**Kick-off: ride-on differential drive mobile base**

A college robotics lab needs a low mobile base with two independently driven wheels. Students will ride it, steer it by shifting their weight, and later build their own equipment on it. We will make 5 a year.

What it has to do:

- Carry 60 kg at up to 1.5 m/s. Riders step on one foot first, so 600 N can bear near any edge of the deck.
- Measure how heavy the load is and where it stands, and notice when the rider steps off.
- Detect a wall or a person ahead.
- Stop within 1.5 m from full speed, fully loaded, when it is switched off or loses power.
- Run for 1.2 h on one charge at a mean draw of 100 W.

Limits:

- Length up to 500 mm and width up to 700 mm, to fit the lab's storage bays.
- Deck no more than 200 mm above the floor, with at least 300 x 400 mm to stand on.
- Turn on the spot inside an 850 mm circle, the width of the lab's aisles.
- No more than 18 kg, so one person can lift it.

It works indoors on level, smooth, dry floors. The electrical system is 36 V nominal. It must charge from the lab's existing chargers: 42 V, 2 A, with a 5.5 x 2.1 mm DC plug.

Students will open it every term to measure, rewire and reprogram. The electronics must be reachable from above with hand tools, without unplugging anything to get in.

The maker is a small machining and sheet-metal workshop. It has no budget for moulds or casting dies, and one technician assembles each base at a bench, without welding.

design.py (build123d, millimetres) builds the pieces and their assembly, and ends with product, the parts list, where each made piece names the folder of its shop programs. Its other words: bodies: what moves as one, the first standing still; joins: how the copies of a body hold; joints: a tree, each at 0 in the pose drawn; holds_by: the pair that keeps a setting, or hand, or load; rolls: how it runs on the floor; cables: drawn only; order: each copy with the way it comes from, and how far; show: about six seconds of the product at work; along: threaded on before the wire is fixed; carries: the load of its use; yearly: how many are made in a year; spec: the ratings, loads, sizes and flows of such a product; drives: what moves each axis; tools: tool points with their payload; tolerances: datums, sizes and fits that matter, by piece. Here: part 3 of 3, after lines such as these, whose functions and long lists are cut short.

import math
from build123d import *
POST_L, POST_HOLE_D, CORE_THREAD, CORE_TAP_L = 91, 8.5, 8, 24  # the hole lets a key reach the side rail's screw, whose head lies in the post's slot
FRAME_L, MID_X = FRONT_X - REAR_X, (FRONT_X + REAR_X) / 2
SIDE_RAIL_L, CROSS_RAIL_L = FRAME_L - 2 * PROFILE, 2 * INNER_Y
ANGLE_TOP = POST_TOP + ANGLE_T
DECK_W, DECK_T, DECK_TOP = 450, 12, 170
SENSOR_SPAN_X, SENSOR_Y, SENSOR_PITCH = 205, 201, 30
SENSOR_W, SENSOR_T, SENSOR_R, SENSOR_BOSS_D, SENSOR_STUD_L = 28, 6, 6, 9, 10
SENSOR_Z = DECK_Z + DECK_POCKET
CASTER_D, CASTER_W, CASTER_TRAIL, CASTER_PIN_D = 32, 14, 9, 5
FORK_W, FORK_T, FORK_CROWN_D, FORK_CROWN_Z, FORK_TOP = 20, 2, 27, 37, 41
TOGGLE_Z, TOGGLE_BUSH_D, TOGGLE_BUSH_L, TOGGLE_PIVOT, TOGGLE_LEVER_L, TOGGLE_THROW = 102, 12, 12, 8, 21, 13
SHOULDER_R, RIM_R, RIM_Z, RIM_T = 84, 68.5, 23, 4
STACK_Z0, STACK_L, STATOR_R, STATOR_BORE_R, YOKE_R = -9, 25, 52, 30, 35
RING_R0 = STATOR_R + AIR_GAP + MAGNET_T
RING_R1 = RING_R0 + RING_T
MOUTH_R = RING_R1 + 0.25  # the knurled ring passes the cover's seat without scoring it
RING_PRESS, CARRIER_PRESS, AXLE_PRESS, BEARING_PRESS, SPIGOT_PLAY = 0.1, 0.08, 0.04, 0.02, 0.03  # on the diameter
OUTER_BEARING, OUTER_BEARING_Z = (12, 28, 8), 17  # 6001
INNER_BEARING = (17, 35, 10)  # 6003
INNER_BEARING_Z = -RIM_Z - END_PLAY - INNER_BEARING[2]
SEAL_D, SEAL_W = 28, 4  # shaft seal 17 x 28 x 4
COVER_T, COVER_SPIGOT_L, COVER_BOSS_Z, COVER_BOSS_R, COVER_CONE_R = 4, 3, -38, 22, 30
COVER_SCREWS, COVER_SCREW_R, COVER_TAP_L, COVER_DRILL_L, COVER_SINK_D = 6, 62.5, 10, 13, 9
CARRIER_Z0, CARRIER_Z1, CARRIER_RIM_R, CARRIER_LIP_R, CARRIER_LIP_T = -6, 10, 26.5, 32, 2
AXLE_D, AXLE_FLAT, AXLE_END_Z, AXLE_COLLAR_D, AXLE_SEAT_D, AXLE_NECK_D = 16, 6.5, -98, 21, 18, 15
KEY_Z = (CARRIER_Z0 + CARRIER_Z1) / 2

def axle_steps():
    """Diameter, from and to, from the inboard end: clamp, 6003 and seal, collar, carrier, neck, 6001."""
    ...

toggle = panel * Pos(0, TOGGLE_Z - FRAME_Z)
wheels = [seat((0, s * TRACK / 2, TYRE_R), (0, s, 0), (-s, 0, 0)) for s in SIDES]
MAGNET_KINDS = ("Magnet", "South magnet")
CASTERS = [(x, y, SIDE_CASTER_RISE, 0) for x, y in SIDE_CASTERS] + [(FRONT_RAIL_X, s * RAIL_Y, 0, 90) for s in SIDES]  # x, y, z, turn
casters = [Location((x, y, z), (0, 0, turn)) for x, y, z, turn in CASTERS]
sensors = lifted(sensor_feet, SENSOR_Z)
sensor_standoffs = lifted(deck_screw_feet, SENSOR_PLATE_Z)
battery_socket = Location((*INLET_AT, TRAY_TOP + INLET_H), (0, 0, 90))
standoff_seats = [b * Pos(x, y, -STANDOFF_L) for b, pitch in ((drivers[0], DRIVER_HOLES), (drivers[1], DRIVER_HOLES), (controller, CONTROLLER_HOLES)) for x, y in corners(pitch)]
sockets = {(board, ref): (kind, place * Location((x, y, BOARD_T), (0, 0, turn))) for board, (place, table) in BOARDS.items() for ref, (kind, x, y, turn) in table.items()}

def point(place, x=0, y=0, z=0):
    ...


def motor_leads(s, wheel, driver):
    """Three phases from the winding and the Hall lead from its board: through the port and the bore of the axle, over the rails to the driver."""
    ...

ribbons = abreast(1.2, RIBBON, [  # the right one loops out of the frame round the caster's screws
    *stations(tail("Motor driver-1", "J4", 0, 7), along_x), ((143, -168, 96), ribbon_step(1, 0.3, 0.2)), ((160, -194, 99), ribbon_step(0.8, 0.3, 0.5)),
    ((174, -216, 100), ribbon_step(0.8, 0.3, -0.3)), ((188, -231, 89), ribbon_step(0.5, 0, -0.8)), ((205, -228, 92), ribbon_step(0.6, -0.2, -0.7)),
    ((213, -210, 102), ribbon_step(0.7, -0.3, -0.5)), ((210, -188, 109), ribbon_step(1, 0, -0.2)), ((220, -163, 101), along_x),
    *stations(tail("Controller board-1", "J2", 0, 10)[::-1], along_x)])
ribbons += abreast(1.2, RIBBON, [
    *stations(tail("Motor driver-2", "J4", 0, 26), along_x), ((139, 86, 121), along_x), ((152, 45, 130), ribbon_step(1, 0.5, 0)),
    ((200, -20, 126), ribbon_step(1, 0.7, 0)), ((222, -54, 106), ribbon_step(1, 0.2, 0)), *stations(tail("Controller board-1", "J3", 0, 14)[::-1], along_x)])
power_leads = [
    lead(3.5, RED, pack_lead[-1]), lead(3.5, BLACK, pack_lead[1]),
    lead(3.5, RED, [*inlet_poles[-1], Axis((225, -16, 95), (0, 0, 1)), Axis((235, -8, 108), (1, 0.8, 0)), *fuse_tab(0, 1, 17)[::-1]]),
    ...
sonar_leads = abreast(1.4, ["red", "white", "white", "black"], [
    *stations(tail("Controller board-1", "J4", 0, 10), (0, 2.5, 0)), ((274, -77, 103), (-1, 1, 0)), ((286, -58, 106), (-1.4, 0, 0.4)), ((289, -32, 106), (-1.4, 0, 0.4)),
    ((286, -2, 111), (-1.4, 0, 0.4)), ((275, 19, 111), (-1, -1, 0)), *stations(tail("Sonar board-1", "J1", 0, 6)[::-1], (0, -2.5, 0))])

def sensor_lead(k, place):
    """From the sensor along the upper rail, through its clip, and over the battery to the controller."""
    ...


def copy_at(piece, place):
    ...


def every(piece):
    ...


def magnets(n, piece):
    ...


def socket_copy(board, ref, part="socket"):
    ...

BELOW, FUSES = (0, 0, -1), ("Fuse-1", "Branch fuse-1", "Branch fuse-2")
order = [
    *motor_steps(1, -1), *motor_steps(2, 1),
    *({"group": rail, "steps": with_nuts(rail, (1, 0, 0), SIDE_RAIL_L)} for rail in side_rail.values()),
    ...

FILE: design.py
# ---------------------------------------------------------------- product

def made(piece, material, finish, **more):
    return {piece: {"folder": piece.lower().replace(" ", "_"), "material": material, "finish": finish, **more}}


def thread(male, d, pitch, start, end):
    return {"male": male, "d": d, "pitch": pitch, "from": start, "to": end}


def held(datums, *seats):
    """Round seats (radius, z, band) that are held to an ISO band on their size as drawn."""
    return {"general": "ISO 2768-mK", "datums": datums, "features": [{"at": [0, r, z], "size": band, "ra": 0.8} for r, z, band in seats]}


PROFILE_ALLOY, SHEET_ALLOY, BAR_ALLOY = "aluminium 6063-T6", "aluminium 5052-H32", "aluminium 6061-T6"
ANGLE_ALLOY = "aluminium 6082-T6"
CLAMP_STEEL = "structural steel S355"
CASTER = "heavy-duty swivel caster, double ball race, polyamide wheel 32, plate 33 x 46, 80 kg"
STATOR = "wound stator 104 x 25 for a brushless hub motor, 27 teeth, 36 V 350 W"
TOGGLE = "toggle switch, two poles, on-off, 48 V DC 30 A, bush M12"
PLUG_LOOKS = {"XT60": ("yellow", "power", "60 A", 3), "MR60": ("yellow", "motor", "60 A", 4), "IDC14": ("grey", "ribbon", "1 A", 2),
              **{f"XH{poles}": ("white", "JST", "3 A", 0.5) for poles in (2, 3, 4, 5)}}
WHEELS = ((1, "right wheel"), (2, "left wheel"))
CASTER_NAMES = ("right caster", "left caster", "front right caster", "front left caster")
RATED_NM, PEAK_NM, TOP_SPEED, PAYLOAD_KG = 7, 14, 860, 60  # the controller limits the base to 1.5 m/s and 0.8 m/s2; a stiff rider would lift its nose at 1.3


def casters_at(heading, run):
    return {**{f"{name} swivel": heading - turn for name, (*_, turn) in zip(CASTER_NAMES, CASTERS)},
            **{f"{name} wheel": round(math.degrees(2 * run / CASTER_D)) for name in CASTER_NAMES[2:]}}


product = {
    "name": "Differential drive mobile base",
    "yearly": 5,
    "pieces": {
        **made("Side rail", PROFILE_ALLOY, "aluminium", threads=[thread(False, 8, 1.25, [0, 0, z], [0, 0, z + CORE_TAP_L]) for z in (0, SIDE_RAIL_L - CORE_TAP_L)]),
        **made("Cross rail", PROFILE_ALLOY, "aluminium"),
        **made("Post", PROFILE_ALLOY, "aluminium"),
        **made("Upper rail", ANGLE_ALLOY, "aluminium"),
        **made("Floor", "plywood", "plywood"),
        **made("Deck", "plywood", "#ffa53c paint"),
        **made("Switch plate", SHEET_ALLOY, "aluminium"),
        **made("Sensor plate", BAR_ALLOY, "aluminium"),
        **made("Skid", "acetal (POM)", "black plastic"),
        **made("Caster clamp", CLAMP_STEEL, "zinc steel"),
        **made("Caster mount", CLAMP_STEEL, "zinc steel"),
        **made("Right guard", SHEET_ALLOY, "aluminium"),
        **made("Left guard", SHEET_ALLOY, "aluminium"),
        **made("Charge bracket", ANGLE_ALLOY, "aluminium"),
        **made("Tray", SHEET_ALLOY, "aluminium"),
        **made("Battery strap", SHEET_ALLOY, "aluminium"),
        **made("Battery pad", "foam", "black foam"),
        **made("Axle block", BAR_ALLOY, "aluminium"),
        **made("Axle clamp", BAR_ALLOY, "aluminium"),
        **made("Axle", "steel C45", "blackened steel"),
        **made("Stator carrier", BAR_ALLOY, "aluminium"),
        **made("Rotor shell", BAR_ALLOY, "aluminium", inside="black paint"),
        **made("Flux ring", "mild steel S235", "zinc steel"),
        **made("Motor cover", BAR_ALLOY, "black anodised aluminium"),
        **made("Hall insulator", "PET", "white plastic"),
        **made("Hall board", "FR4", "green plastic"),
        **made("Motor driver", "FR4", "green plastic"),
        **made("Controller board", "FR4", "green plastic"),
        **made("Power board", "FR4", "green plastic"),
        **made("Sonar board", "FR4", "#c9c48a plastic"),
        "Gusset": {"bought": "extruded gusset bracket 55 x 55 x 20 for slot 8", "material": PROFILE_ALLOY, "finish": "aluminium"},
        "Corner bracket": {"bought": "die-cast corner bracket 28 x 28 x 20 for slot 8", "material": "aluminium A380", "finish": "aluminium"},
        "T nut": {"bought": "T-slot nut M6 for slot 8, with spring ball", "material": "steel", "finish": "zinc steel", "threads": [thread(False, 6, 1, [0, 0, -0.5], [0, 0, -7.2])]},
        "Toggle switch": {"bought": TOGGLE, "finish": "chrome", "grams": 34, "threads": [thread(True, TOGGLE_BUSH_D, 1, [0, 0, 0], [0, 0, TOGGLE_BUSH_L])]},
        "Toggle lever": {"bought": TOGGLE, "finish": "chrome", "grams": 4},
        "Toggle nut": {"bought": "panel nut M12 x 1, 14 across flats", "material": "brass", "finish": "chrome", "threads": [thread(False, TOGGLE_BUSH_D, 1, [0, 0, 0], [0, 0, 3])]},
        "Load sensor": {"bought": "half-bridge load cell 100 kg, 28 x 28 x 6, stud M4", "material": "steel", "finish": "zinc steel", "grams": 29,
                        "threads": [thread(True, 4, 0.7, [0, 0, ANGLE_TOP - SENSOR_Z], [0, 0, ANGLE_TOP - SENSOR_Z - SENSOR_STUD_L])]},
        "Caster plate": {"bought": CASTER, "material": "steel", "finish": "zinc steel", "grams": 38},
        "Caster fork": {"bought": CASTER, "material": "steel", "finish": "zinc steel", "grams": 31},
        "Caster wheel": {"bought": CASTER, "material": "PA6", "finish": "black plastic", "grams": 11},
        "Key": {"bought": "parallel key DIN 6885 A 6 x 6 x 12", "material": "steel", "finish": "steel"},
        "Port grommet": {"bought": "oval grommet for a slot 9 x 13", "material": "silicone", "finish": "black rubber", "grams": 0.3},
        "Cable bush": {"bought": "cable bush for a bore of 9", "material": "rubber EPDM", "finish": "black rubber", "grams": 0.6},
        "Stator core": {"bought": STATOR, "material": "electrical steel M400-50A", "finish": "steel", "grams": 690},
        "Stator winding": {"bought": STATOR, "material": "copper", "finish": "copper", "grams": 340},
        **{piece: {"bought": f"neodymium arc magnet N35H 25 x 11.5 x 3, {pole} pole inside", "material": "neodymium", "finish": "nickel", "grams": 6.3}
           for piece, pole in zip(MAGNET_KINDS, ("north", "south"))},
        "Hall sensor": {"bought": "Hall sensor AH452UA, the wheel's encoder", "finish": "black plastic", "grams": 0.1},
        "Tyre": {"bought": "solid tyre 200 x 50", "material": "rubber NR", "finish": "black rubber", "grams": 820},
        "Shell bearing inner ring": {"bought": "BEARING 6001"},  # both bearings are sealed, with clearance C3
        "Shell bearing outer ring": {"bought": "BEARING 6001"},
        "Cover bearing inner ring": {"bought": "BEARING 6003"},
        "Cover bearing outer ring": {"bought": "BEARING 6003"},
        "Shaft seal": {"bought": "shaft seal 17 x 28 x 4", "material": "rubber NBR", "finish": "black rubber", "grams": 3},
        "Battery": {"bought": "lithium-ion battery 10S2P 36 V 4.4 Ah, 20 A lasting and 30 A peak, with protection board and thermistor", "finish": "blue plastic", "grams": 1100},
        "Battery socket": {"bought": "power connector XT60 chassis socket 60 A", "material": "PA6", "finish": "yellow plastic", "grams": 8},
        "Fuse holder": {"bought": "blade fuse holder 58 V 40 A", "finish": "black plastic", "grams": 22},
        "Fuse": {"bought": "blade fuse 58 V 30 A", "finish": "green plastic", "grams": 2},
        "Branch fuse": {"bought": "blade fuse 58 V 3 A", "finish": "violet plastic", "grams": 2},
        "Charge socket": {"bought": "JACK 5.5x2.1"},
        "Socket nut": {"bought": "ISO4035 M8x1"},
        "Distribution block": {"bought": "distribution terminal block, 2 poles x 5, 41 A", "finish": "grey plastic", "grams": 40},
        "Thermal pad": {"bought": "self-adhesive ultra-soft thermal pad 56 x 26 x 4.5, 3 W/mK", "material": "silicone", "finish": "light blue rubber", "grams": 16},
        "Ultrasonic sensor": {"bought": "ultrasonic range sensor HC-SR04 5 V", "finish": "aluminium", "inside": "black plastic", "grams": 9},
        **{f"{kind} {part}": {"bought": f"{use} connector {kind} {part} {amps}", "material": "PA6", "finish": f"{colour} plastic", "grams": grams}
           for kind, (colour, use, amps, grams) in PLUG_LOOKS.items() for part in ("socket", "plug")},
        "Gusset screw": {"bought": "ISO4762 M6x20", "finish": "zinc steel"},
        "Skid screw": {"bought": "ISO4762 M6x20", "finish": "zinc steel"},  # 1.5 N m, with thread lock
        "Power board screw": {"bought": "ISO4762 M6x20", "finish": "zinc steel"},  # 1.5 N m, with thread lock
        "Slot screw": {"bought": "ISO4762 M6x12", "finish": "zinc steel"},
        "Button screw": {"bought": "ISO7380 M6x12", "finish": "zinc steel"},
        "Post screw": {"bought": "ISO7380 M8x20", "finish": "zinc steel"},
        "Top screw": {"bought": "ISO7380 M8x20", "finish": "zinc steel"},
        "Clamp screw": {"bought": "ISO7380 M8x30", "finish": "zinc steel"},  # 8 N m, with thread lock: four press the plate onto the axle's flat with 20 kN
        "Cover screw": {"bought": "ISO10642 M4x12", "finish": "zinc steel"},  # with thread lock
        "Caster screw": {"bought": "pan head screw JIS B 1111, M4 x 50", "material": "steel", "finish": "zinc steel", "threads": [thread(True, 4, 0.7, [0, 0, 0], [0, 0, -50])]},  # 1 N m
        "Mount screw": {"bought": "ISO7045 M4x6"},  # 1 N m, with thread lock
        "Tray screw": {"bought": "ISO7045 M4x10"},
        "Deck screw": {"bought": "ISO7045 M3x22"},  # 0.3 N m; the standoffs end 0.5 short of the deck, so the screws clamp the sensor's frame
        "Stop screw": {"bought": "ISO4026 M3x10"},  # with thread lock; it lands on the upper rail at 125% of the sensor's rating
        "Board screw": {"bought": "ISO7045 M3x6"},
        "Nut M4": {"bought": "ISO10511 M4"},
        "Wave washer": {"bought": "DIN137 M4"},
        "Cable clip": {"bought": "self-adhesive cable clip 13 x 13 for a lead of 2", "material": "PA6", "finish": "white plastic", "grams": 0.5},
        "Washer M6": {"bought": "ISO7089 M6"},
        "Spring washer": {"bought": "spring lock washer DIN 127 M6", "material": "spring steel", "finish": "zinc steel"},
        "Nylon washer": {"bought": "NYLON M6"},
        "Washer M4": {"bought": "ISO7089 M4"},
        "Board spacer": {"bought": "spacer sleeve 6.4 x 12 x 10", "material": "PA6", "finish": "white plastic"},
        "Clinch nut": {"bought": "CLINCH M4"},
        "Standoff": {"bought": "STANDOFF M3x6"},
        "Stud": {"bought": "STUD M4x12"},
    },
    "bodies": {
        "frame": ["Side rail-1"],
        **{name: [f"{piece}-{n}" for piece in ("Rotor shell", "Flux ring", "Motor cover", "Tyre", "Shell bearing outer ring", "Cover bearing outer ring", "Shaft seal")]
           + [copy for piece in MAGNET_KINDS for copy in magnets(n, piece)] + every("Cover screw")[(n - 1) * COVER_SCREWS:n * COVER_SCREWS] for n, name in WHEELS},
        **{f"{name} {part}": [f"Caster {part}-{k + 1}"] for k, name in enumerate(CASTER_NAMES) for part in ("fork", "wheel")},
        "toggle lever": ["Toggle lever-1"],
    },
    "joins": [
        *([f"{a}-{n}", f"{b}-{n}", how] for n, _ in WHEELS for a, b, how in (
            ("Key", "Axle", "press"), ("Port grommet", "Axle", "press"), ("Cable bush", "Axle", "press"),  # key and grommet sit tight, drawn at their seats' size
            ("Stator carrier", "Axle", "press"), ("Stator core", "Stator carrier", "press"), ("Hall insulator", "Stator winding", "glue"),
            ("Hall board", "Hall insulator", "glue"), ("Shell bearing outer ring", "Rotor shell", "press"),
            ("Cover bearing outer ring", "Motor cover", "press"), ("Shaft seal", "Motor cover", "press"), ("Flux ring", "Rotor shell", "press"), ("Tyre", "Rotor shell", "press"))),
        *([magnet, f"Flux ring-{n}", "glue"] for n, _ in WHEELS for piece in MAGNET_KINDS for magnet in magnets(n, piece)),
        *([sensor, f"Hall board-{k // 3 + 1}", "solder"] for k, sensor in enumerate(every("Hall sensor"))),
        *([copy, "Tray-1", "press"] for copy in every("Clinch nut") + every("Standoff")[:len(standoff_seats)] + every("Stud")),  # clinched: the sheet flows into their grooves
        *([copy_at("Standoff", place), f"Sensor plate-{k // 4 + 1}", "press"] for k, place in enumerate(sensor_standoffs)),
        *([sensor, plate, "glue"] for sensor, plate in zip(every("Load sensor"), every("Sensor plate"))),
        *([socket_copy(board, ref), board, "solder"] for board, ref in sockets),
        *([socket_copy(board, ref, "plug"), socket_copy(board, ref), "press"] for board, ref in sockets),  # plugs hold by their contacts and latches
        [copy_at("XT60 plug", battery_socket), "Battery socket-1", "press"],
        *([pad, "Tray-1", "glue"] for pad in every("Thermal pad")),
        ["Ultrasonic sensor-1", "Sonar board-1", "solder"],
        *([fuse, holder, "press"] for fuse, holder in zip(FUSES, every("Fuse holder"))),  # held by the holder's spring contacts
        *([pad, "Tray-1" if k < 2 else "Battery-1", "glue"] for k, pad in enumerate(every("Battery pad"))),
        *([clip, f"Upper rail-{k % 2 + 1}", "glue"] for k, clip in enumerate(every("Cable clip"))),
    ],

    "joints": [
        *({"name": name, "type": "hinge", "on": "frame", "moves": name, "at": wheels[n - 1].position, "axis": [0, 1, 0]} for n, name in WHEELS),
        *({"name": f"{name} swivel", "type": "hinge", "on": "frame", "moves": f"{name} fork", "at": point(place, z=FORK_TOP), "axis": [0, 0, 1]} for name, place in zip(CASTER_NAMES, casters)),
        *({"name": f"{name} wheel", "type": "hinge", "on": f"{name} fork", "moves": f"{name} wheel", "at": point(place, -CASTER_TRAIL, 0, CASTER_D / 2), "axis": point(place, y=1) - place.position}
          for name, place in zip(CASTER_NAMES, casters)),
        {"name": "power switch", "type": "hinge", "on": "frame", "moves": "toggle lever", "at": point(toggle, z=TOGGLE_PIVOT), "axis": [0, 0, 1], "range": [0, 2 * TOGGLE_THROW],
         "holds_by": ["Toggle lever-1", "Toggle switch-1"]},
    ],
    "drives": [{"joint": name, "by": [f"Stator core-{n}", f"Flux ring-{n}"], "rated": RATED_NM, "peak": PEAK_NM, "speed": TOP_SPEED, "brake": False} for n, name in WHEELS],
    "tolerances": {
        "Rotor shell": held([(0, MOUTH_R + 4, -RIM_Z), (0, MOUTH_R, COVER_SPIGOT_L - RIM_Z)],
                            (MOUTH_R, COVER_SPIGOT_L - RIM_Z, "H7"), ((OUTER_BEARING[1] - BEARING_PRESS) / 2, OUTER_BEARING_Z + 4, "js6"), (RING_R1, KEY_Z, "js6")),
        "Motor cover": held([(0, MOUTH_R + 4, -RIM_Z), (0, MOUTH_R - SPIGOT_PLAY / 2, 1 - RIM_Z)],
                            (MOUTH_R - SPIGOT_PLAY / 2, 1 - RIM_Z, "js7"), ((INNER_BEARING[1] - BEARING_PRESS) / 2, INNER_BEARING_Z + 5, "js6"), (SEAL_D / 2, COVER_BOSS_Z + 2, "H8")),
        "Flux ring": held([(0, RING_R0 + 1, STACK_L)], (RING_R0, STACK_L / 2, "H8"), (RING_R1 + RING_PRESS / 2, STACK_L / 2, "js6")),  # as turned, before the knurl and the zinc
        "Stator carrier": held([(0, AXLE_COLLAR_D / 2, CARRIER_Z0)], (AXLE_SEAT_D / 2, KEY_Z, "js6"), (STATOR_BORE_R + CARRIER_PRESS / 2, KEY_Z, "js6")),
        "Axle": held([(0, 1 - AXLE_COLLAR_D / 2, -RIM_Z)], *((-d / 2, (z0 + z1) / 2, "js5") for d, z0, z1 in axle_steps()[1::2])),  # the journals lie within g6
    },
    "rolls": {"along": [1, 0, 0], "wheels": [[name, f"Tyre-{n}"] for n, name in WHEELS] + [[f"{name} wheel", f"Caster wheel-{k + 1}"] for k, name in enumerate(CASTER_NAMES[:2])]},
    "tools": [{"on": "Deck-1", "at": [MID_X, 0, DECK_TOP], "payload_kg": PAYLOAD_KG}],
    "carries": [{"on": ["Deck-1"], "newtons": 600}],
    # 36 V, 9.4 A at rated torque and top speed, 26 A for 2 s at peak torque: battery > XT60 > 30 A fuse > toggle switch, upper pole > power board J1 > J2 > distribution block, 12 AWG
    # 36 V, 4.6 A rated and 12.7 A peak each (167 W and 458 W; the bridges step the current up): distribution block > XT60 > right and left motor driver, 14 AWG
    # Switching on: the power board charges the 1.9 mF through 10 ohms, 4.2 A at most; after 0.2 s the controller sets RUN, which closes the main relay and opens the brake relays
    # 12 V, 0.15 A for the relays' coils: power board J5 > XH2 > toggle switch, lower pole; ARMED and RUN: power board J6 > XH3 > controller J11
    # The stop: the toggle cuts the pack and, apart from that, the coils; the brake relays drop and close each motor on 0.33 ohm a phase, which stops 77 kg from 1.5 m/s in 1.2 m
    # They drop too when the supply fails or the controller resets, and it drops them when the load steps off or the bus passes 44 V; once the base stands, it opens them again and holds it with both motors; switched off, nothing does
    # 42 V, 2 A to charge, switched on or off: DC socket > 3 A fuse > piggyback on the main fuse > the pack's common port
    # 36 V, 0.1 A: distribution block > 3 A fuse > XH2 > controller, which makes 5 V, 0.5 A and 3.3 V, 0.3 A
    # 12 V, 0.5 A and 5 V, 0.1 A: made on each driver, for its gate drivers and Hall sensors
    # Motors, 13.5 A rated and 27 A peak: driver J2 > MR60 > three phase leads through the axle; there are no friction brakes or fans
    # Braking, 8 A at most: the same MR60 plugs > three leads each, 18 AWG > power board J3 and J4
    # Hall boards: driver J3 > XH5 > five-core lead through the axle
    # Drivers' gate inputs, enable, current and Hall signals: controller J2 and J3 > 14-way ribbons > driver J4
    # Load sensors, each read 80 times a second: controller J5 to J8 > XH3 > three-core leads; ultrasonic sensor: controller J4 > XH4 > sonar board J1
    "cables": [*power_leads, *motor_leads(-1, wheels[0], "Motor driver-1"), *motor_leads(1, wheels[1], "Motor driver-2"), *ribbons, *sonar_leads,
               *(sensor_lead(k, place) for k, place in enumerate(sensors))],
    "order": order,
    "show": [
        {"move": {"power switch": 2 * TOGGLE_THROW}, "seconds": 0.4},
        {"move": {"roll": 40, **casters_at(0, 40)}, "seconds": 0.6},
        {"move": {"roll": 630, **casters_at(0, 630)}, "seconds": 2.2},
        {"move": {"roll": 570, **casters_at(180, 690)}, "seconds": 1},
        {"move": {"roll": 0, **casters_at(180, 1260)}, "seconds": 2.2},
    ],
    "spec": {"grams": 17000, "volts": 36, "watts": 100, "run_hours": 1.2,
             "loads": [{"on": "Deck-1", "newtons": 600, "way": [0, 0, -1], "at": [MID_X + SENSOR_SPAN_X / 2, -SENSOR_Y, DECK_TOP]}]},  # a rider steps on over one sensor
}
